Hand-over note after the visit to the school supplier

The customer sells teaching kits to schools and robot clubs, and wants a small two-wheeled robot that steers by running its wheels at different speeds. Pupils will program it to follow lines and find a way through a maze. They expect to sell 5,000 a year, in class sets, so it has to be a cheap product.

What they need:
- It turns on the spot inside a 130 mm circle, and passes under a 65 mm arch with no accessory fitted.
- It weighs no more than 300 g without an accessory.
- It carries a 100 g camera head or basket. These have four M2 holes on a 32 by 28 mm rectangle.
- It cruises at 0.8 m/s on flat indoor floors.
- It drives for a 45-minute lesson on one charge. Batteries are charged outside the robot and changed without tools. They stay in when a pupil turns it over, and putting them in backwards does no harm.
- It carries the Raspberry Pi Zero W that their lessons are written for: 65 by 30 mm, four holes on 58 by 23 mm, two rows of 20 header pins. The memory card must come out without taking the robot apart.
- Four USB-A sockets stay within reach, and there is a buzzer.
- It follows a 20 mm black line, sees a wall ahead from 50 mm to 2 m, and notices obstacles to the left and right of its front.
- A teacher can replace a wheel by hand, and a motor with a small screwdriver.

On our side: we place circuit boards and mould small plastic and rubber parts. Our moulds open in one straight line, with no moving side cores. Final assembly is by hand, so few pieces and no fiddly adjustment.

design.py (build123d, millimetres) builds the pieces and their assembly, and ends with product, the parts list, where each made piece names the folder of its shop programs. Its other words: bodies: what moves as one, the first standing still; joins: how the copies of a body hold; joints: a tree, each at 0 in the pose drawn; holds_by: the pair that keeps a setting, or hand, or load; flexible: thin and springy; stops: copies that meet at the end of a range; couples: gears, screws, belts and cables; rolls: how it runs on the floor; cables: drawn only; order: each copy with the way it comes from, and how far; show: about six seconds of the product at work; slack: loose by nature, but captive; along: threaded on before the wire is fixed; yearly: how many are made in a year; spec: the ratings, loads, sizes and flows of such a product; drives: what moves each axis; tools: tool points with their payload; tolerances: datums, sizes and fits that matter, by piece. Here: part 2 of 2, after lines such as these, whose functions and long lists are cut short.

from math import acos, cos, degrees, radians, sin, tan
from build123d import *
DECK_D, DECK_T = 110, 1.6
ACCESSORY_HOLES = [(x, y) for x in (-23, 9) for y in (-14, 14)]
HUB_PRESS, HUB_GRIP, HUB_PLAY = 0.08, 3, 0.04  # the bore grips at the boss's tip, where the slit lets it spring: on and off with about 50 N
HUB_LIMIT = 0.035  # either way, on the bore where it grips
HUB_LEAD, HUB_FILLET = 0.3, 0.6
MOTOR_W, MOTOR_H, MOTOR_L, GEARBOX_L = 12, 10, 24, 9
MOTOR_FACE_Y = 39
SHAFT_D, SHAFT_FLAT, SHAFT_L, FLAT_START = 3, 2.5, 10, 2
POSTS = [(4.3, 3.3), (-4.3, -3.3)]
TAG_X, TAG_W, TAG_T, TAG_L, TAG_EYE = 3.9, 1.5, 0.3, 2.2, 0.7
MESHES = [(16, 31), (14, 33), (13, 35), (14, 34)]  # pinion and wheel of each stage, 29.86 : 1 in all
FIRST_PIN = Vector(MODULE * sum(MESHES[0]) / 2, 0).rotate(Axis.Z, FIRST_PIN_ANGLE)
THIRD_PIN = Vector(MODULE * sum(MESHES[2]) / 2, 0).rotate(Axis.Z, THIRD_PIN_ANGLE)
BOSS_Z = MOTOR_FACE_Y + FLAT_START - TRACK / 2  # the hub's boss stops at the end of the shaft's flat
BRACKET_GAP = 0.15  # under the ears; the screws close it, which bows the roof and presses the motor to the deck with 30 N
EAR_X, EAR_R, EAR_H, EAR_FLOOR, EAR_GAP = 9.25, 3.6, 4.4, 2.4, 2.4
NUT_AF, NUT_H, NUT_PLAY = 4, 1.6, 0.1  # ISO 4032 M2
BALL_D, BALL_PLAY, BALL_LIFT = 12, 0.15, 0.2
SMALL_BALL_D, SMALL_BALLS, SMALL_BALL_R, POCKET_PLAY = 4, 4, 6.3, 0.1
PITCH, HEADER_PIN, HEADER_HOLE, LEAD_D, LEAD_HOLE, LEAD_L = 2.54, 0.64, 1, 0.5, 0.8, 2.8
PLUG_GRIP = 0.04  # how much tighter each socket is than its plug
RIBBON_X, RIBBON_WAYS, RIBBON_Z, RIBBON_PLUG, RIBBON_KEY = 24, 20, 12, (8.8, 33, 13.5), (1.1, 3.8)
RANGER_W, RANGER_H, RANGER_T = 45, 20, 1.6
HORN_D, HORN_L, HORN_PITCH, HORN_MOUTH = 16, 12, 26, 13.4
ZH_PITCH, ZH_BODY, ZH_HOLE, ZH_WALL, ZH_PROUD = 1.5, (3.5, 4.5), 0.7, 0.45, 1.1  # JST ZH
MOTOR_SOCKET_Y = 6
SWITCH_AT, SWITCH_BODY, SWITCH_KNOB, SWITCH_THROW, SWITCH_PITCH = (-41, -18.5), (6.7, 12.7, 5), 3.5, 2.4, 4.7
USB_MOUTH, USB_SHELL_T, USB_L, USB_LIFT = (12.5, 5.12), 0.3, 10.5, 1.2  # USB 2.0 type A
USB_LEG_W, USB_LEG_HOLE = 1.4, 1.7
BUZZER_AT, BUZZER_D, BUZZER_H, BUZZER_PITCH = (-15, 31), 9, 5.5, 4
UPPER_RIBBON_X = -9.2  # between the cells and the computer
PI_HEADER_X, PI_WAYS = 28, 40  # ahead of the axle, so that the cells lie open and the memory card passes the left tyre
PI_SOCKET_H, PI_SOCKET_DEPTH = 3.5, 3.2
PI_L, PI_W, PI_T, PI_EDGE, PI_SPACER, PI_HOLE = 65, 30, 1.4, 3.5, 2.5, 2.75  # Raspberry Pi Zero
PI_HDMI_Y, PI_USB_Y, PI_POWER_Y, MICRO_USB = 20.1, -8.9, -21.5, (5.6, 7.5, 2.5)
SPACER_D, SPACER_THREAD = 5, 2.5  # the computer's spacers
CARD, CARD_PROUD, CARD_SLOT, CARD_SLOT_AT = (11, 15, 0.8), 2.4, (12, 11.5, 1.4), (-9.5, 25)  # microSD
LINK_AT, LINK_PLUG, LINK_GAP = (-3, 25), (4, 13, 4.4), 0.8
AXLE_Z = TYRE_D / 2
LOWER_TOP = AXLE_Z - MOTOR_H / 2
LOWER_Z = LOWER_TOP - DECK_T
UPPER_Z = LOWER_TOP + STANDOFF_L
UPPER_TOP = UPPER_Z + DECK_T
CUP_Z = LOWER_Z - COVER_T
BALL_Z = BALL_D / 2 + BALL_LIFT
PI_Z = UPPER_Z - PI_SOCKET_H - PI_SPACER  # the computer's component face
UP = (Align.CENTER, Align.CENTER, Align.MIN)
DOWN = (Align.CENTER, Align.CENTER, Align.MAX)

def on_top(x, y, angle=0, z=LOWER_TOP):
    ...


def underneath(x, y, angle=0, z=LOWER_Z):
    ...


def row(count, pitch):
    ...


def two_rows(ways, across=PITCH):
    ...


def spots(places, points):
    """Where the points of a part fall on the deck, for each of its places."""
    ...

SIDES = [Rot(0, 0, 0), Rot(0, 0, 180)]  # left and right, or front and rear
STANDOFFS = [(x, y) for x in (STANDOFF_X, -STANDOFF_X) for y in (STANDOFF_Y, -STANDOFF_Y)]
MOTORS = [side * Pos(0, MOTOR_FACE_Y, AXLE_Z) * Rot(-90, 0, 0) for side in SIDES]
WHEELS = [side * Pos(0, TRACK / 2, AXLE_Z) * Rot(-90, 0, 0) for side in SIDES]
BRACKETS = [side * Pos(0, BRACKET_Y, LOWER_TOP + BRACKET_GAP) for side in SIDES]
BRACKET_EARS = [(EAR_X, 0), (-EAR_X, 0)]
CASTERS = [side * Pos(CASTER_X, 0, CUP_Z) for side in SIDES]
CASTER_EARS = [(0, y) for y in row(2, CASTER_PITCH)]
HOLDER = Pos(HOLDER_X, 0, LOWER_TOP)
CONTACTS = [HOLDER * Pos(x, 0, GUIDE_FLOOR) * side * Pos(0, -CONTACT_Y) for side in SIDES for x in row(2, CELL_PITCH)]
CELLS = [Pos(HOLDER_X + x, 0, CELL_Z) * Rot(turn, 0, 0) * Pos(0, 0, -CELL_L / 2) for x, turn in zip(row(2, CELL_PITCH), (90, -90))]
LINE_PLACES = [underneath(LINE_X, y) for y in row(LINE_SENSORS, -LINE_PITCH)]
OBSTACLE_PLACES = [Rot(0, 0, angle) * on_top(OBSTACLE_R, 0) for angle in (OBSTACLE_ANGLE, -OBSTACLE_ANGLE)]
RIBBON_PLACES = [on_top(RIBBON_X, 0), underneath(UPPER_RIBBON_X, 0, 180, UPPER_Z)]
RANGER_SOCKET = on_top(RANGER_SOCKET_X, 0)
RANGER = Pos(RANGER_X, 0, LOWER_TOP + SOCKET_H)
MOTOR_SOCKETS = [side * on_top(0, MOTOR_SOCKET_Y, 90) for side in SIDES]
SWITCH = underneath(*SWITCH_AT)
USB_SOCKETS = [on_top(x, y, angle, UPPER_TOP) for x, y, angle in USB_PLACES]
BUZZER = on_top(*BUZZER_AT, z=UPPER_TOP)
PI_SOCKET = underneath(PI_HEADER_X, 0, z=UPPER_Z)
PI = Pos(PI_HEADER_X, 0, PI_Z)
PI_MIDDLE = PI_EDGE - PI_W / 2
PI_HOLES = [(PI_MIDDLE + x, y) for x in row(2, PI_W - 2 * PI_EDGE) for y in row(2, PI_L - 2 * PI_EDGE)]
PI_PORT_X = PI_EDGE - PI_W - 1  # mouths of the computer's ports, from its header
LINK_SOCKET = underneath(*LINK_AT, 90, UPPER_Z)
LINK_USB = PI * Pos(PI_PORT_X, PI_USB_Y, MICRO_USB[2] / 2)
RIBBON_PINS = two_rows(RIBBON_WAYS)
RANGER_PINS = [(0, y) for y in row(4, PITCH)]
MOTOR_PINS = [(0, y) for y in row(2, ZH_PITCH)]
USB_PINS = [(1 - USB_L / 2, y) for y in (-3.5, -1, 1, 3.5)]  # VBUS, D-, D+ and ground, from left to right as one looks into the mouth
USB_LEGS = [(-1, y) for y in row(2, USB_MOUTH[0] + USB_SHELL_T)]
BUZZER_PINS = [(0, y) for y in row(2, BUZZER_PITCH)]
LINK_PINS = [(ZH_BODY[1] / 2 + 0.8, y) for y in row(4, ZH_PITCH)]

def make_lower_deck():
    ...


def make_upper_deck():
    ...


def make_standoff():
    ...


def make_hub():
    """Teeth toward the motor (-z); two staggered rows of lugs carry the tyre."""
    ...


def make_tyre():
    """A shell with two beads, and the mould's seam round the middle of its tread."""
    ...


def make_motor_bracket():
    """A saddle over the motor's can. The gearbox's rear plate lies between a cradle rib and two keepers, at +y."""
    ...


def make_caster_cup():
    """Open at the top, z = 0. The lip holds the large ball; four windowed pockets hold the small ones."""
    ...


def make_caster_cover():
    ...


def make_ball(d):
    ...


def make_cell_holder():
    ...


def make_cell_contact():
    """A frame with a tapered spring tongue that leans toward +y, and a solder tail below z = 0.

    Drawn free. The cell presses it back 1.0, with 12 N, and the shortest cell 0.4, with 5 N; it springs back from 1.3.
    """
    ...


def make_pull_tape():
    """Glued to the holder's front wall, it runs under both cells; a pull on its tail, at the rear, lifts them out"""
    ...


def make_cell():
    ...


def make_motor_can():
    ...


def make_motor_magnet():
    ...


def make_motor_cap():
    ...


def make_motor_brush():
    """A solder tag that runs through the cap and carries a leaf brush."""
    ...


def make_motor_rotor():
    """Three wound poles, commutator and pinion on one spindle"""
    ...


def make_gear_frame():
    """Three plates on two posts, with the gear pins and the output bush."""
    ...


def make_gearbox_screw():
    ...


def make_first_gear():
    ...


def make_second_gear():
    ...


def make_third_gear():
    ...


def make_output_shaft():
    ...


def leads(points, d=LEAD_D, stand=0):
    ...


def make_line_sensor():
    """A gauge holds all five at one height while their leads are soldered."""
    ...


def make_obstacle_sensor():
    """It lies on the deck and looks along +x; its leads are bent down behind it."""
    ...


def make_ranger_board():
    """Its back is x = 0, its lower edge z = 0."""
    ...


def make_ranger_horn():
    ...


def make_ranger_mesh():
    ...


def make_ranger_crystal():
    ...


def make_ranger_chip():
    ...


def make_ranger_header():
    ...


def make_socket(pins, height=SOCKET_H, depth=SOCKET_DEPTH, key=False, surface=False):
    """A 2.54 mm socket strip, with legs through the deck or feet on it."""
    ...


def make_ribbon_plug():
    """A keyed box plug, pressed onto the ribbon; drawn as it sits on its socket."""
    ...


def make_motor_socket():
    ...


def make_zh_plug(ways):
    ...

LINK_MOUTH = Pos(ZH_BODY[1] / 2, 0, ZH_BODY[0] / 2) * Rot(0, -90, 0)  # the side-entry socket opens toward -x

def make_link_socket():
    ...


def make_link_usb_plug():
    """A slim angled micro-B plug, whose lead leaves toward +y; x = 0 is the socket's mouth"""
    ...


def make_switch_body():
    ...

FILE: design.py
def make_switch_knob():
    with BuildPart() as knob:
        with Locations((0, 0, 1.55)):
            Box(SWITCH_KNOB + 1.2, 2 * SWITCH_KNOB + 1.5, SWITCH_BODY[2] - 2.1, align=UP)
            Box(SWITCH_KNOB, SWITCH_KNOB, SWITCH_BODY[2] + 2, align=UP)
    return knob.part


def make_usb_shell():
    """Its mouth is at +x."""
    width, height = (size + 2 * USB_SHELL_T for size in USB_MOUTH)
    with BuildPart() as shell:
        with BuildSketch(Plane.YZ.offset(-USB_L / 2).shift_origin((-USB_L / 2, 0, USB_LIFT + height / 2))):
            RectangleRounded(width, height, 0.5)
        extrude(amount=USB_L)
        with Locations((USB_SHELL_T, 0, USB_LIFT + height / 2)):
            Box(USB_L, *USB_MOUTH, mode=Mode.SUBTRACT)
        # two spring fingers in the top, one in each side
        with BuildSketch(Plane.XY.offset(USB_LIFT + height)):
            with GridLocations(0, 5.6, 1, 2):
                Rectangle(7, 2.8)
                with Locations((-0.6, 0)):
                    Rectangle(7, 1.6, mode=Mode.SUBTRACT)
        extrude(amount=-USB_SHELL_T, mode=Mode.SUBTRACT)
        with BuildSketch(Plane.XZ.shift_origin((1, 0, USB_LIFT + height / 2))):
            Rectangle(5.6, 2.6)
            with Locations((-0.5, 0)):
                Rectangle(5.6, 1.6, mode=Mode.SUBTRACT)
        extrude(amount=width, both=True, mode=Mode.SUBTRACT)
        with Locations(*[(x, y, USB_LIFT + 0.5) for x, y in USB_LEGS]):
            Box(USB_LEG_W, USB_SHELL_T, USB_LIFT + 0.5 + LEAD_L, align=DOWN)
            Box(6, USB_SHELL_T, USB_LIFT + 0.5, align=DOWN)
        with Locations(*USB_PINS):
            Box(1.4, 1.4, 2 * (USB_LIFT + 1), mode=Mode.SUBTRACT)
    return shell.part


def make_usb_insert():
    floor = USB_LIFT + USB_SHELL_T
    with BuildPart() as insert:
        with Locations((USB_SHELL_T - USB_L / 2, 0, floor)):
            Box(1.9, *USB_MOUTH, align=(Align.MIN, Align.CENTER, Align.MIN))
        with Locations((0, 0, floor + USB_MOUTH[1] - 0.64)):
            Box(USB_L - 1, 11.1, 1.84, align=DOWN)
        with Locations(*[(x, y, floor) for x, y in USB_PINS]):
            Cylinder(LEAD_D / 2, floor + LEAD_L, align=DOWN)
    return insert.part


def make_buzzer():
    with BuildPart() as buzzer:
        Cylinder(BUZZER_D / 2, BUZZER_H, align=UP)
        fillet(buzzer.edges().group_by(Axis.Z)[-1], 0.4)
        with Locations((0, 0, BUZZER_H)):
            Hole(0.9, 1.5)
        add(leads(BUZZER_PINS))
    return buzzer.part


# ================================================================ computer (bought); its header stands on the origin
def make_computer_board():
    with BuildPart() as board:
        with BuildSketch():
            with Locations((PI_MIDDLE, 0)):
                RectangleRounded(PI_W, PI_L, 3)
            with Locations(*PI_HOLES):
                Circle(PI_HOLE / 2, mode=Mode.SUBTRACT)
            with Locations(*two_rows(PI_WAYS)):
                Circle(HEADER_HOLE / 2, mode=Mode.SUBTRACT)
        extrude(amount=-PI_T)
    return board.part


def make_computer_header():
    with BuildPart() as header:
        Box(2 * PITCH, PI_WAYS / 2 * PITCH, PI_SPACER, align=UP)
        with Locations(*[(x, y, -PI_T - 1.2) for x, y in two_rows(PI_WAYS)]):
            Box(HEADER_PIN, HEADER_PIN, PI_T + 1.2 + PI_SPACER + PI_SOCKET_DEPTH - 0.2, align=UP)
    return header.part


def make_block(*size):
    with BuildPart() as block:
        Box(*size, align=UP)
    return block.part


def make_card_slot():
    """Open toward +y."""
    with BuildPart() as slot:
        Box(*CARD_SLOT, align=UP)
        with Locations((0, PI_L / 2 + CARD_PROUD - CARD_SLOT_AT[1], CARD_SLOT[2] / 2)):
            Box(CARD[0], CARD[1], CARD[2] - PLUG_GRIP, align=(Align.CENTER, Align.MAX, Align.CENTER), mode=Mode.SUBTRACT)
    return slot.part


def make_computer_spacer():
    """It is soldered flat under the deck, and needs no hole."""
    with BuildPart() as spacer:
        Cylinder(SPACER_D / 2, UPPER_Z - PI_Z, align=UP)
        Hole(SPACER_THREAD / 2)
        chamfer(spacer.edges().filter_by(GeomType.CIRCLE).group_by(Axis.Z)[0], 0.2)
    return spacer.part


def make_port(depth, width, height):
    """A socket on the computer's edge, open toward -x at x = 0."""
    with BuildPart() as port:
        Box(depth, width, height, align=(Align.MIN, Align.CENTER, Align.MIN))
        with Locations((0, 0, height / 2)):
            Box(7, width - 0.6, height - 0.6, mode=Mode.SUBTRACT)
    return port.part


# ================================================================ fasteners (bought)
def make_pan_screw(d, length, head_d, head_h, point=None):
    with BuildPart() as screw:
        with BuildSketch(Plane.XZ):
            with BuildLine():
                tip, taper = (0.2, point) if point else (0.38 * d, 0.12 * d)
                crown, brim = (0.29 * head_d, head_h), (head_d / 2, 0.45 * head_h)
                Polyline(crown, (0, head_h), (0, -length), (tip, -length), (d / 2, taper - length), (d / 2, 0), (head_d / 2, 0), brim)
                RadiusArc(brim, crown, -0.7 * head_h)
            make_face()
        revolve()
        with BuildSketch(Plane.XY.offset(head_h)):
            with PolarLocations(0, 2, 0, 180):
                Rectangle(0.52 * head_d, 0.14 * head_d)
        extrude(amount=-0.6 * head_h, mode=Mode.SUBTRACT)
    return screw.part


def make_nut():
    with BuildPart() as nut:
        with BuildSketch():
            RegularPolygon(NUT_AF / 2, 6, major_radius=False, rotation=30)
            Circle(1, mode=Mode.SUBTRACT)
        extrude(amount=NUT_H)
    return nut.part


if __name__ == "__main__":
    standoff, hub, tyre, bracket = make_standoff(), make_hub(), make_tyre(), make_motor_bracket()
    cup, cover, ball, small_ball = make_caster_cup(), make_caster_cover(), make_ball(BALL_D), make_ball(SMALL_BALL_D)
    contact, cell = make_cell_contact(), make_cell()
    can, magnet, cap, brush, rotor = make_motor_can(), make_motor_magnet(), make_motor_cap(), make_motor_brush(), make_motor_rotor()
    frame, tie, shaft = make_gear_frame(), make_gearbox_screw(), make_output_shaft()
    first_gear, second_gear, third_gear = make_first_gear(), make_second_gear(), make_third_gear()
    line_sensor, obstacle_sensor = make_line_sensor(), make_obstacle_sensor()
    horn, mesh, chip = make_ranger_horn(), make_ranger_mesh(), make_ranger_chip()
    ribbon_plug, motor_socket, motor_plug = make_ribbon_plug(), make_motor_socket(), make_zh_plug(len(MOTOR_PINS))
    usb_shell, usb_insert, micro_port = make_usb_shell(), make_usb_insert(), make_port(*MICRO_USB)
    deck_screw, bracket_screw = make_pan_screw(3, 8, 5.6, 2.4), make_pan_screw(2, 6, 4, 1.6)
    caster_screw, nut = make_pan_screw(2.2, 9.5, 4.2, 1.8, 1.8), make_nut()
    spacer, computer_screw = make_computer_spacer(), make_pan_screw(SPACER_THREAD, 5, 5, 2.1)
    ranger_face = RANGER * Pos(RANGER_T, 0, RANGER_H / 2) * Rot(0, 90, 0)
    horns = [ranger_face * Pos(0, y) for y in row(2, HORN_PITCH)]
    pockets = [Pos(0, 0, -SMALL_BALL_D / 2) * place for place in PolarLocations(SMALL_BALL_R, SMALL_BALLS, 45)]

    assembly = Compound(children=[
        Pos(0, 0, LOWER_Z) * make_lower_deck(),  # Lower deck-1
        Pos(0, 0, UPPER_Z) * make_upper_deck(),  # Upper deck-1
        *[on_top(x, y) * standoff for x, y in STANDOFFS],  # Standoff
        *[underneath(x, y) * deck_screw for x, y in STANDOFFS],  # Deck screw
        *[on_top(x, y, z=UPPER_TOP) * deck_screw for x, y in STANDOFFS],  # Deck screw
        *[place * hub for place in WHEELS],  # Hub
        *[place * tyre for place in WHEELS],  # Tyre
        *[place * bracket for place in BRACKETS],  # Motor bracket
        *[underneath(x, y) * bracket_screw for x, y in spots(BRACKETS, BRACKET_EARS)],  # Bracket screw
        *[on_top(x, y, z=LOWER_TOP + BRACKET_GAP + EAR_FLOOR) * nut for x, y in spots(BRACKETS, BRACKET_EARS)],  # Bracket nut
        *[place * can for place in MOTORS],  # Motor can
        *[place * side * magnet for place in MOTORS for side in SIDES],  # Motor magnet
        *[place * cap for place in MOTORS],  # Motor cap
        *[place * side * brush for place in MOTORS for side in SIDES],  # Motor brush
        *[place * rotor for place in MOTORS],  # Motor rotor
        *[place * frame for place in MOTORS],  # Gear frame
        *[place * Pos(*post) * tie for place in MOTORS for post in POSTS],  # Gearbox screw
        *[place * Pos(FIRST_PIN) * first_gear for place in MOTORS],  # First gear
        *[place * second_gear for place in MOTORS],  # Second gear
        *[place * Pos(THIRD_PIN) * third_gear for place in MOTORS],  # Third gear
        *[place * shaft for place in MOTORS],  # Output shaft
        *[place * motor_socket for place in MOTOR_SOCKETS],  # Motor socket
        *[place * motor_plug for place in MOTOR_SOCKETS],  # Motor plug
        *[place * cup for place in CASTERS],  # Caster cup
        *[place * cover for place in CASTERS],  # Caster cover
        *[place * Pos(0, 0, BALL_Z - CUP_Z) * ball for place in CASTERS],  # Caster ball
        *[place * pocket * small_ball for place in CASTERS for pocket in pockets],  # Support ball
        *[on_top(x, y) * caster_screw for x, y in spots(CASTERS, CASTER_EARS)],  # Caster screw
        HOLDER * make_cell_holder(),  # Cell holder-1
        *[place * contact for place in CONTACTS],  # Cell contact
        HOLDER * make_pull_tape(),  # Pull tape-1
        *[place * cell for place in CELLS],  # Cell
        SWITCH * make_switch_body(),  # Power switch-1
        SWITCH * Pos(0, -SWITCH_THROW / 2) * make_switch_knob(),  # Switch knob-1
        *[place * line_sensor for place in LINE_PLACES],  # Line sensor
        *[place * obstacle_sensor for place in OBSTACLE_PLACES],  # Obstacle sensor
        RANGER_SOCKET * make_socket(RANGER_PINS),  # Ranger socket-1
        RANGER * make_ranger_board(),  # Ranger board-1
        RANGER * make_ranger_header(),  # Ranger header-1
        *[place * horn for place in horns],  # Ranger horn
        *[place * mesh for place in horns],  # Ranger mesh
        ranger_face * Pos(2.4 - RANGER_H / 2, 0) * make_ranger_crystal(),  # Ranger crystal-1
        *[ranger_face * Pos(-2, y, -RANGER_T) * chip for y in row(3, 15)],  # Ranger chip
        RIBBON_PLACES[0] * make_socket(RIBBON_PINS, key=True),  # Lower ribbon socket-1
        RIBBON_PLACES[1] * make_socket(RIBBON_PINS, key=True, surface=True),  # Upper ribbon socket-1
        *[place * ribbon_plug for place in RIBBON_PLACES],  # Ribbon plug
        *[place * usb_shell for place in USB_SOCKETS],  # USB socket
        *[place * usb_insert for place in USB_SOCKETS],  # USB insert
        BUZZER * make_buzzer(),  # Buzzer-1
        PI_SOCKET * make_socket(two_rows(PI_WAYS), PI_SOCKET_H, PI_SOCKET_DEPTH, surface=True),  # Computer socket-1
        PI * make_computer_board(),  # Computer board-1
        PI * make_computer_header(),  # Computer header-1
        PI * Pos(PI_MIDDLE - 1, 6) * make_block(12, 12, 1.2),  # Computer processor-1
        PI * Pos(*CARD_SLOT_AT) * make_card_slot(),  # Computer card slot-1
        PI * Pos(CARD_SLOT_AT[0], PI_L / 2 + CARD_PROUD - CARD[1] / 2, (CARD_SLOT[2] - CARD[2]) / 2) * make_block(*CARD),  # Memory card-1
        PI * Pos(PI_PORT_X + 0.5, PI_HDMI_Y) * make_port(7.5, 11.2, 3.3),  # Computer video port-1
        *[PI * Pos(PI_PORT_X, y) * micro_port for y in (PI_USB_Y, PI_POWER_Y)],  # Computer USB port
        *[PI * Pos(*hole) * spacer for hole in PI_HOLES],  # Computer spacer
        *[underneath(x, y, z=PI_Z - PI_T) * computer_screw for x, y in spots([PI], PI_HOLES)],  # Computer screw
        LINK_SOCKET * make_link_socket(),  # Link socket-1
        LINK_SOCKET * LINK_MOUTH * make_zh_plug(len(LINK_PINS)),  # Link plug-1
        LINK_USB * make_link_usb_plug(),  # Link USB plug-1
    ])


# ================================================================ product
def copies(name, *numbers):
    return [f"{name}-{n}" for n in numbers]


def at(place, *point):
    return [round(v, 3) for v in (place * Pos(*point)).position]


def bought(name, finish, material, grams):
    return {"bought": name, "finish": finish, "material": material, "grams": grams}


GEARMOTOR = "N20 DC motor 6 V, 0.7 A stall, with 30:1 spur gearbox, 600 rpm"
CELL = "14500 lithium-ion cell 3.7 V 800 mAh, button top, with PTC thermistor"
RANGER_UNIT = "HC-SR04 ultrasonic ranger 5 V 15 mA"
COMPUTER = "Raspberry Pi Zero W computer 5 V 1 W, with short-pin header"
USB_UNIT = "USB 2.0 type A socket, short body"
SWITCH_UNIT = "slide switch 3 A, surface mount"
COMPUTER_PARTS = ["Computer header-1", "Computer processor-1", "Computer card slot-1", "Computer video port-1", *copies("Computer USB port", 1, 2)]
HANDS = ("left", "right")
GEARS = (("third gear", "Third gear", THIRD_PIN), ("second gear", "Second gear", Vector()), ("first gear", "First gear", FIRST_PIN), ("rotor", "Motor rotor", Vector()))


def gearmotor(n):
    pairs = [copy for name in ("Motor magnet", "Motor brush", "Gearbox screw") for copy in copies(name, 2 * n - 1, 2 * n)]
    return [f"{name}-{n}" for name in ("Motor can", "Motor cap", "Motor rotor", "Gear frame", "First gear", "Second gear", "Third gear", "Output shaft")] + pairs


def gear_couples(n, hand):
    """Each gear follows the one after it, from the wheel back to the rotor."""
    train = [("wheel", "Output shaft"), *[gear[:2] for gear in GEARS]]
    return [{"follows": f"{hand} {fast}", "drive": f"{hand} {slow}", "ratio": -large / small, "between": [f"{fast_piece}-{n}", f"{slow_piece}-{n}"], "unit": True}
            for (slow, slow_piece), (fast, fast_piece), (small, large) in zip(train, train[1:], MESHES[::-1])]


def ribbon_core(k, y):
    """The ribbon's slack lies in a Z fold under the computer."""
    mouth, bend, low, rear, front = RIBBON_PLUG[0] / 2 - 1, 3.1, 25, 9, 20
    way = [((RIBBON_X - mouth, LOWER_TOP + RIBBON_Z), (-1, 0)), ((rear, low), (-1, 0)), ((rear - bend, low + bend), (0, 1)), ((rear, low + 2 * bend), (1, 0)),
           ((front, low + 2 * bend), (1, 0)), ((front + bend, low + 3 * bend), (0, 1)), ((front, low + 4 * bend), (-1, 0)), ((rear, low + 4 * bend), (-1, 0)),
           ((UPPER_RIBBON_X + mouth, UPPER_Z - RIBBON_Z), (-1, 0))]
    return {"d": 1, "finish": "grey plastic" if k else "red plastic", "through": [["chassis", [x, y, z], [dx, 0, dz]] for (x, z), (dx, dz) in way]}


def motor_lead(side, way, finish):
    tag = Vector(at(side, way * TAG_X, MOTOR_FACE_Y - MOTOR_L - TAG_L + 0.6, AXLE_Z + TAG_W / 2))
    plug = Vector(at(side, way * ZH_PITCH / 2, MOTOR_SOCKET_Y, LOWER_TOP + ZH_BODY[1] + ZH_PROUD))
    crown = (tag + plug) / 2 + Vector(0, 0, 3.6)
    return {"d": 0.8, "finish": finish, "through": [["chassis", list(tag), [0, 0, 1]], ["chassis", list(crown), list((plug - tag).normalized())], ["chassis", list(plug), [0, 0, -1]]]}


product = {
    "name": "Two-wheeled differential-drive robot",
    "yearly": 5000,
    "pieces": {
        "Lower deck": {"folder": "lower_deck", "material": "FR4", "finish": "#1d4a8c plastic"},
        "Upper deck": {"folder": "upper_deck", "material": "FR4", "finish": "#2f74ad plastic"},
        "Standoff": {"folder": "standoff", "material": "brass C360", "finish": "brass"},
        "Hub": {"folder": "hub", "material": "ABS", "finish": "white plastic"},
        "Tyre": {"folder": "tyre", "material": "rubber NR", "finish": "black rubber"},
        "Motor bracket": {"folder": "motor_bracket", "material": "PA6", "finish": "white plastic"},
        "Caster cup": {"folder": "caster_cup", "material": "acetal (POM)", "finish": "white plastic"},
        "Caster cover": {"folder": "caster_cover", "material": "acetal (POM)", "finish": "white plastic"},
        "Cell holder": {"folder": "cell_holder", "material": "PA6", "finish": "#3c3c3e plastic"},
        "Cell contact": {"folder": "cell_contact", "material": "stainless spring steel 301", "finish": "nickel", "flexible": True},
        # the deck and bracket screws have a nylon locking patch on their thread
        "Deck screw": {"bought": "ISO7045 M3x8", "finish": "blackened steel"},
        "Bracket screw": {"bought": "ISO7045 M2x6", "finish": "blackened steel"},
        "Bracket nut": {"bought": "ISO4032 M2"},
        "Caster screw": {"bought": "TAPPING 2.2x9.5", "finish": "blackened steel"},
        "Computer screw": {"bought": "ISO7045 M2.5x5"},
        "Caster ball": {"bought": "BALL 12"},
        "Support ball": {"bought": "BALL 4"},
        "Motor can": bought(GEARMOTOR, "#b58d58 paint", "steel", 1.9),
        "Motor magnet": bought(GEARMOTOR, "dark grey plastic", "ferrite", 0.5),
        "Motor cap": bought(GEARMOTOR, "black plastic", "PA6", 0.3),
        "Motor brush": bought(GEARMOTOR, "tin", "phosphor bronze", 0.03),
        "Motor rotor": bought(GEARMOTOR, "copper", "steel", 2.2),
        "Gear frame": bought(GEARMOTOR, "brass", "brass", 2.4),
        "Gearbox screw": bought(GEARMOTOR, "blackened steel", "steel", 0.14),
        "First gear": bought(GEARMOTOR, "steel", "steel", 0.2),
        "Second gear": bought(GEARMOTOR, "steel", "steel", 0.2),
        "Third gear": bought(GEARMOTOR, "steel", "steel", 0.2),
        "Output shaft": bought(GEARMOTOR, "steel", "steel", 0.9),
        "Motor socket": bought("JST ZH socket, 2 ways, 1 A", "white plastic", "PA6", 0.1),
        "Motor plug": bought("JST ZH plug, 2 ways, 1 A", "white plastic", "PA6", 0.1),
        "Cell": bought(CELL, "#c8202a plastic", "steel", 20),
        "Pull tape": bought("polyester tape, 10 mm wide", "black fabric", "fabric", 0.1),
        "Power switch": bought(SWITCH_UNIT, "steel", "steel", 1),
        "Switch knob": bought(SWITCH_UNIT, "black plastic", "PA6", 0.2),
        "Line sensor": bought("ITR20001/T reflective infrared sensor", "black plastic", "PC", 0.3),
        "Obstacle sensor": bought("ST188 reflective infrared sensor", "black plastic", "PC", 0.5),
        "Ranger socket": bought("socket strip 1 x 4, 2.54 mm", "black plastic", "PA6", 0.3),
        "Ranger board": bought(RANGER_UNIT, "#23348c paint", "FR4", 2.8),
        "Ranger header": bought(RANGER_UNIT, "black plastic", "PA6", 0.3),
        "Ranger horn": bought(RANGER_UNIT, "aluminium", "aluminium", 2.1),
        "Ranger mesh": bought(RANGER_UNIT, "#303030 paint", "aluminium", 0.1),
        "Ranger crystal": bought(RANGER_UNIT, "steel", "steel", 0.5),
        "Ranger chip": bought(RANGER_UNIT, "black plastic", "epoxy", 0.15),
        "Lower ribbon socket": bought("keyed socket strip 2 x 10, 2.54 mm, through-hole", "black plastic", "PA6", 1.6),
        "Upper ribbon socket": bought("keyed socket strip 2 x 10, 2.54 mm, surface mount", "black plastic", "PA6", 1.6),
        "Ribbon plug": bought("IDC box plug, 20 ways, 1 A a way", "light grey plastic", "PA6", 3.5),
        "USB socket": bought(USB_UNIT, "#77777a paint", "steel", 1),
        "USB insert": bought(USB_UNIT, "black plastic", "PA6", 0.4),
        "Buzzer": bought("magnetic buzzer 9 x 5.5, 3 V 30 mA", "black plastic", "PA6", 0.8),
        "Computer socket": bought("low socket strip 2 x 20, 2.54 mm, surface mount", "black plastic", "PA6", 1.6),
        "Computer board": bought(COMPUTER, "#1f7a3a paint", "FR4", 6),
        "Computer header": bought(COMPUTER, "black plastic", "PA6", 2),
        "Computer processor": bought(COMPUTER, "black plastic", "epoxy", 0.5),
        "Computer card slot": bought(COMPUTER, "steel", "steel", 0.8),
        "Computer video port": bought(COMPUTER, "steel", "steel", 0.7),
        "Computer USB port": bought(COMPUTER, "steel", "steel", 0.3),
        "Memory card": bought("microSD card", "black plastic", "epoxy", 0.25),
        "Computer spacer": {**bought("surface-mount spacer M2.5 x 6, tinned", "tin", "brass", 0.7),
                            "threads": [{"male": False, "d": SPACER_THREAD, "pitch": 0.45, "from": [0, 0, 0], "to": [0, 0, UPPER_Z - PI_Z]}]},
        "Link socket": bought("JST ZH socket, 4 ways, side entry", "white plastic", "PA6", 0.2),
        "Link plug": bought("JST ZH plug, 4 ways", "white plastic", "PA6", 0.1),
        "Link USB plug": bought("slim angled micro-B USB plug", "black plastic", "PVC", 0.8),
    },
    "bodies": {
        "chassis": ["Lower deck-1"],
        **{f"{hand} wheel": [f"Output shaft-{n}", f"Hub-{n}", f"Tyre-{n}"] for n, hand in enumerate(HANDS, 1)},
        **{f"{hand} {gear}": [f"{piece}-{n}"] for n, hand in enumerate(HANDS, 1) for gear, piece, _ in GEARS},
        "front ball": ["Caster ball-1"],
        "rear ball": ["Caster ball-2"],
        "switch knob": ["Switch knob-1"],
    },
    "joins": [
        # the slit hub springs onto the shaft, up to the end of the flat, which carries the torque; the tyre is stretched over the lugs
        *[[f"Hub-{n}", f"Output shaft-{n}", "press"] for n in (1, 2)],
        *[[f"Tyre-{n}", f"Hub-{n}", "press"] for n in (1, 2)],
        # each cell lies in its trough, but what holds it is its two sprung contacts, by 4 N of friction, twenty times its weight
        *[[f"Cell-{n}", "Cell holder-1", "rests"] for n in (1, 2)],
        ["Pull tape-1", "Cell holder-1", "glue"],
        *[[copy, "Lower deck-1", "solder"] for copy in copies("Cell contact", 1, 2, 3, 4) + copies("Line sensor", 1, 2, 3, 4, 5) + copies("Obstacle sensor", 1, 2)
          + copies("Motor socket", 1, 2) + ["Power switch-1", "Ranger socket-1", "Lower ribbon socket-1"]],
        *[[copy, "Upper deck-1", "solder"] for copy in copies("USB insert", 1, 2, 3, 4) + copies("USB socket", 1, 2, 3, 4)
          + copies("Computer spacer", 1, 2, 3, 4) + ["Buzzer-1", "Upper ribbon socket-1", "Computer socket-1", "Link socket-1"]],
        *[[copy, "Computer board-1", "solder"] for copy in COMPUTER_PARTS],
        # these are plugs, which their sprung contacts hold and a hand pulls out
        *[[f"Motor plug-{n}", f"Motor socket-{n}", "press"] for n in (1, 2)],
        ["Ranger header-1", "Ranger socket-1", "press"],
        ["Ribbon plug-1", "Lower ribbon socket-1", "press"],
        ["Ribbon plug-2", "Upper ribbon socket-1", "press"],
        ["Computer header-1", "Computer socket-1", "press"],
        ["Memory card-1", "Computer card slot-1", "press"],
        ["Link plug-1", "Link socket-1", "press"],
        ["Link USB plug-1", "Computer USB port-1", "press"],
    ],

    "joints": [
        *[{"name": f"{hand} wheel", "type": "hinge", "on": "chassis", "moves": f"{hand} wheel", "at": at(place, 0, 0, 0), "axis": [0, 1, 0]} for hand, place in zip(HANDS, MOTORS)],
        *[{"name": f"{hand} {gear}", "type": "hinge", "on": "chassis", "moves": f"{hand} {gear}", "at": at(place, pin.X, pin.Y, -GEARBOX_L / 2), "axis": [0, 1, 0]}
          for hand, place in zip(HANDS, MOTORS) for gear, _, pin in GEARS],
        *[{"name": f"{end} ball", "type": "ball", "on": "chassis", "moves": f"{end} ball", "at": at(place, 0, 0, BALL_Z - CUP_Z), "axis": [0, 1, 0], "slack": True}
          for end, place in zip(("front", "rear"), CASTERS)],
        # drawn off; it is on with the knob over the two wired pins, toward the rim
        {"name": "power switch", "type": "slide", "on": "chassis", "moves": "switch knob", "at": at(SWITCH, 0, 0, SWITCH_BODY[2] / 2), "axis": [0, -1, 0],
         "range": [0, SWITCH_THROW], "holds_by": ["Switch knob-1", "Power switch-1"]},
    ],
    "stops": [{"joint": "power switch", "at": end, "between": ["Switch knob-1", "Power switch-1"]} for end in (0, SWITCH_THROW)],
    "couples": [couple for n, hand in enumerate(HANDS, 1) for couple in gear_couples(n, hand)],
    # 2 mN m at stall x 29.86 x 0.74 for four meshes = 44 mN m; 600 rpm is 1.3 m/s
    "drives": [{"joint": f"{hand} wheel", "by": [f"Motor can-{n}", f"Motor rotor-{n}"], "rated": 0.01, "peak": 0.044, "speed": 3600, "brake": False} for n, hand in enumerate(HANDS, 1)],
    "rolls": {"along": [1, 0, 0], "wheels": [[f"{hand} wheel", f"Tyre-{n}"] for n, hand in enumerate(HANDS, 1)]},
    "tools": [{"on": "Upper deck-1", "at": [sum(x for x, _ in ACCESSORY_HOLES) / 4, 0, UPPER_TOP], "payload_kg": 0.1}],
    # Rails
    #   VBAT 7.4 V, 3 A: two cells in series, contacts, their S-8252 protection, slide switch, fuse and reverse guard on the lower deck; ribbon cores 1 and 2, back on 3 and 20
    #   lower 5 V, 0.5 A: linear regulator from VBAT, for the ranger and the colour LEDs; lower 3.3 V, 0.2 A: for the infrared sensors and the logic
    #   upper 5 V, 2 A: LM2596 from VBAT, for the computer, the USB sockets and the servo header; upper 3.3 V, 0.1 A: for the chips and the buzzer
    # Motors and sensors
    #   left and right motor, 0.7 A at stall: channels A and B of the TB6612FNG (1.2 A each), by a red and a black lead to a JST ZH plug;
    #     the computer sets way and speed through cores 14 to 19, and keeps them to 6 V on average. They have no brake or encoder, and the slide switch cuts them
    #   five line sensors: cores 7 to 11, to the TLV1543 converter
    #   two obstacle sensors: LM393, then cores 12 and 13, to the computer
    #   ranger: its socket, then cores 5 and 6, to the computer
    #   colour LEDs: core 4
    #   USB hub: the link cable, to the computer's port
    "cables": [
        *[ribbon_core(k, y) for k, y in enumerate(row(RIBBON_WAYS, -PITCH / 2))],
        *[motor_lead(side, way, finish) for side in SIDES for way, finish in ((1, "red plastic"), (-1, "black plastic"))],
        {"d": 2, "finish": "black rubber", "through": [
            ["chassis", at(LINK_USB, -LINK_GAP - LINK_PLUG[0] / 2, LINK_PLUG[1] - MICRO_USB[1] / 2 - 1, 0), [0, 1, 0]],
            ["chassis", at(LINK_SOCKET * LINK_MOUTH, 0, 0, ZH_BODY[1] + ZH_PROUD), [0, 1, 0]]]},
    ],
    "order": [
        {"put": ["Lower deck-1"]},
        {"put": copies("Line sensor", 1, 2, 3, 4, 5), "from": [0, 0, -1], "travel": 10},
        {"put": ["Power switch-1", "Switch knob-1"], "from": [0, 0, -1], "travel": 10},
        {"put": copies("Obstacle sensor", 1, 2) + copies("Motor socket", 1, 2) + ["Ranger socket-1", "Lower ribbon socket-1"], "from": [0, 0, 1], "travel": 15},
        {"put": ["Cell holder-1"], "from": [0, 0, 1], "travel": 15},
        {"put": copies("Cell contact", 1, 2, 3, 4), "from": [0, 0, 1], "travel": 25},
        {"put": ["Pull tape-1"], "from": [0, 0, 1], "travel": 20},
        *[step for n, end in ((1, "front caster"), (2, "rear caster")) for step in (
            {"group": end, "steps": [
                {"put": [f"Caster cup-{n}"]},
                {"put": [f"Caster ball-{n}"], "from": [0, 0, 1], "travel": 16},
                {"put": copies("Support ball", *range(4 * n - 3, 4 * n + 1)), "from": [0, 0, 1], "travel": 8},
                {"put": [f"Caster cover-{n}"], "from": [0, 0, 1], "travel": 8}]},
            {"put": [f"@{end}"], "from": [0, 0, -1], "travel": 15},
            {"put": copies("Caster screw", 2 * n - 1, 2 * n), "from": [0, 0, 1], "travel": 25})],
        *[{"put": gearmotor(n), "from": [0, 0, 1], "travel": 25} for n in (1, 2)],
        {"put": copies("Motor bracket", 1, 2), "from": [0, 0, 1], "travel": 20},
        {"put": copies("Bracket nut", 1, 2, 3, 4), "from": [0, 0, 1], "travel": 16},
        {"put": copies("Bracket screw", 1, 2, 3, 4), "from": [0, 0, -1], "travel": 15},
        {"put": copies("Motor plug", 1, 2), "from": [0, 0, 1], "travel": 16},
        *[step for n, hand, way in ((1, "left", 1), (2, "right", -1)) for step in (
            {"group": f"{hand} wheel", "steps": [{"put": [f"Hub-{n}"]}, {"put": [f"Tyre-{n}"], "from": [0, way, 0], "travel": 20}]},
            {"put": [f"@{hand} wheel"], "from": [0, way, 0], "travel": 25})],
        {"put": copies("Standoff", 1, 2, 3, 4), "from": [0, 0, 1], "travel": 30},
        {"put": copies("Deck screw", 1, 2, 3, 4), "from": [0, 0, -1], "travel": 15},
        {"put": ["Ribbon plug-1"], "from": [0, 0, 1], "travel": 30},
        {"put": ["Ranger board-1", "Ranger header-1", "Ranger crystal-1", *copies("Ranger horn", 1, 2), *copies("Ranger mesh", 1, 2), *copies("Ranger chip", 1, 2, 3)],
         "from": [0, 0, 1], "travel": 30},
        {"group": "computer", "steps": [
            {"put": ["Computer board-1", *COMPUTER_PARTS]},
            {"put": ["Link USB plug-1"], "from": [-1, 0, 0], "travel": 8}]},
        {"group": "top", "steps": [
            {"put": ["Upper deck-1"]},
            {"put": ["Computer socket-1", "Upper ribbon socket-1", "Link socket-1", *copies("Computer spacer", 1, 2, 3, 4)], "from": [0, 0, -1], "travel": 12},
            *[{"put": [f"USB socket-{n}", f"USB insert-{n}"], "from": [0, 0, 1], "travel": 12} for n in (1, 2, 3, 4)],
            {"put": ["Buzzer-1"], "from": [0, 0, 1], "travel": 12},
            {"put": ["@computer"], "from": [0, 0, -1], "travel": 15},
            {"put": copies("Computer screw", 1, 2, 3, 4), "from": [0, 0, -1], "travel": 15},
            {"put": ["Link plug-1"], "from": [0, -1, 0], "travel": 5},
            {"put": ["Ribbon plug-2"], "from": [0, 0, -1], "travel": 15}]},
        {"put": ["@top"], "from": [0, 0, 1], "travel": 25},
        {"put": copies("Deck screw", 5, 6, 7, 8), "from": [0, 0, 1], "travel": 15},
        # the memory card goes in from the left, ahead of the tyre
        {"put": ["Memory card-1"], "from": [0, 1, 0], "travel": 25},
        # the cells go in, and come out for charging, between the decks at the rear, over the contacts' tongues
        *[{"put": [f"Cell-{n}"], "path": [[0, 0, 10.5], [-DECK_D / 2, 0, 0]]} for n in (2, 1)],
    ],
    "show": [
        {"move": {"power switch": SWITCH_THROW}, "seconds": 0.5},
        {"light": True, "seconds": 0.5},
        {"move": {"roll": 260}, "seconds": 2},
        {"move": {"roll": 140}, "seconds": 1.2},
        {"move": {"roll": 330}, "seconds": 1.8},
    ],
    "tolerances": {"Hub": {"features": [{"at": [0, 0, BOSS_Z + HUB_LEAD + HUB_GRIP / 2], "d": SHAFT_D - HUB_PRESS, "size": [-HUB_LIMIT, HUB_LIMIT]}]}},
    "spec": {"grams": 255, "volts": 7.4, "size": [DECK_D, DECK_D, 54.5]},
}
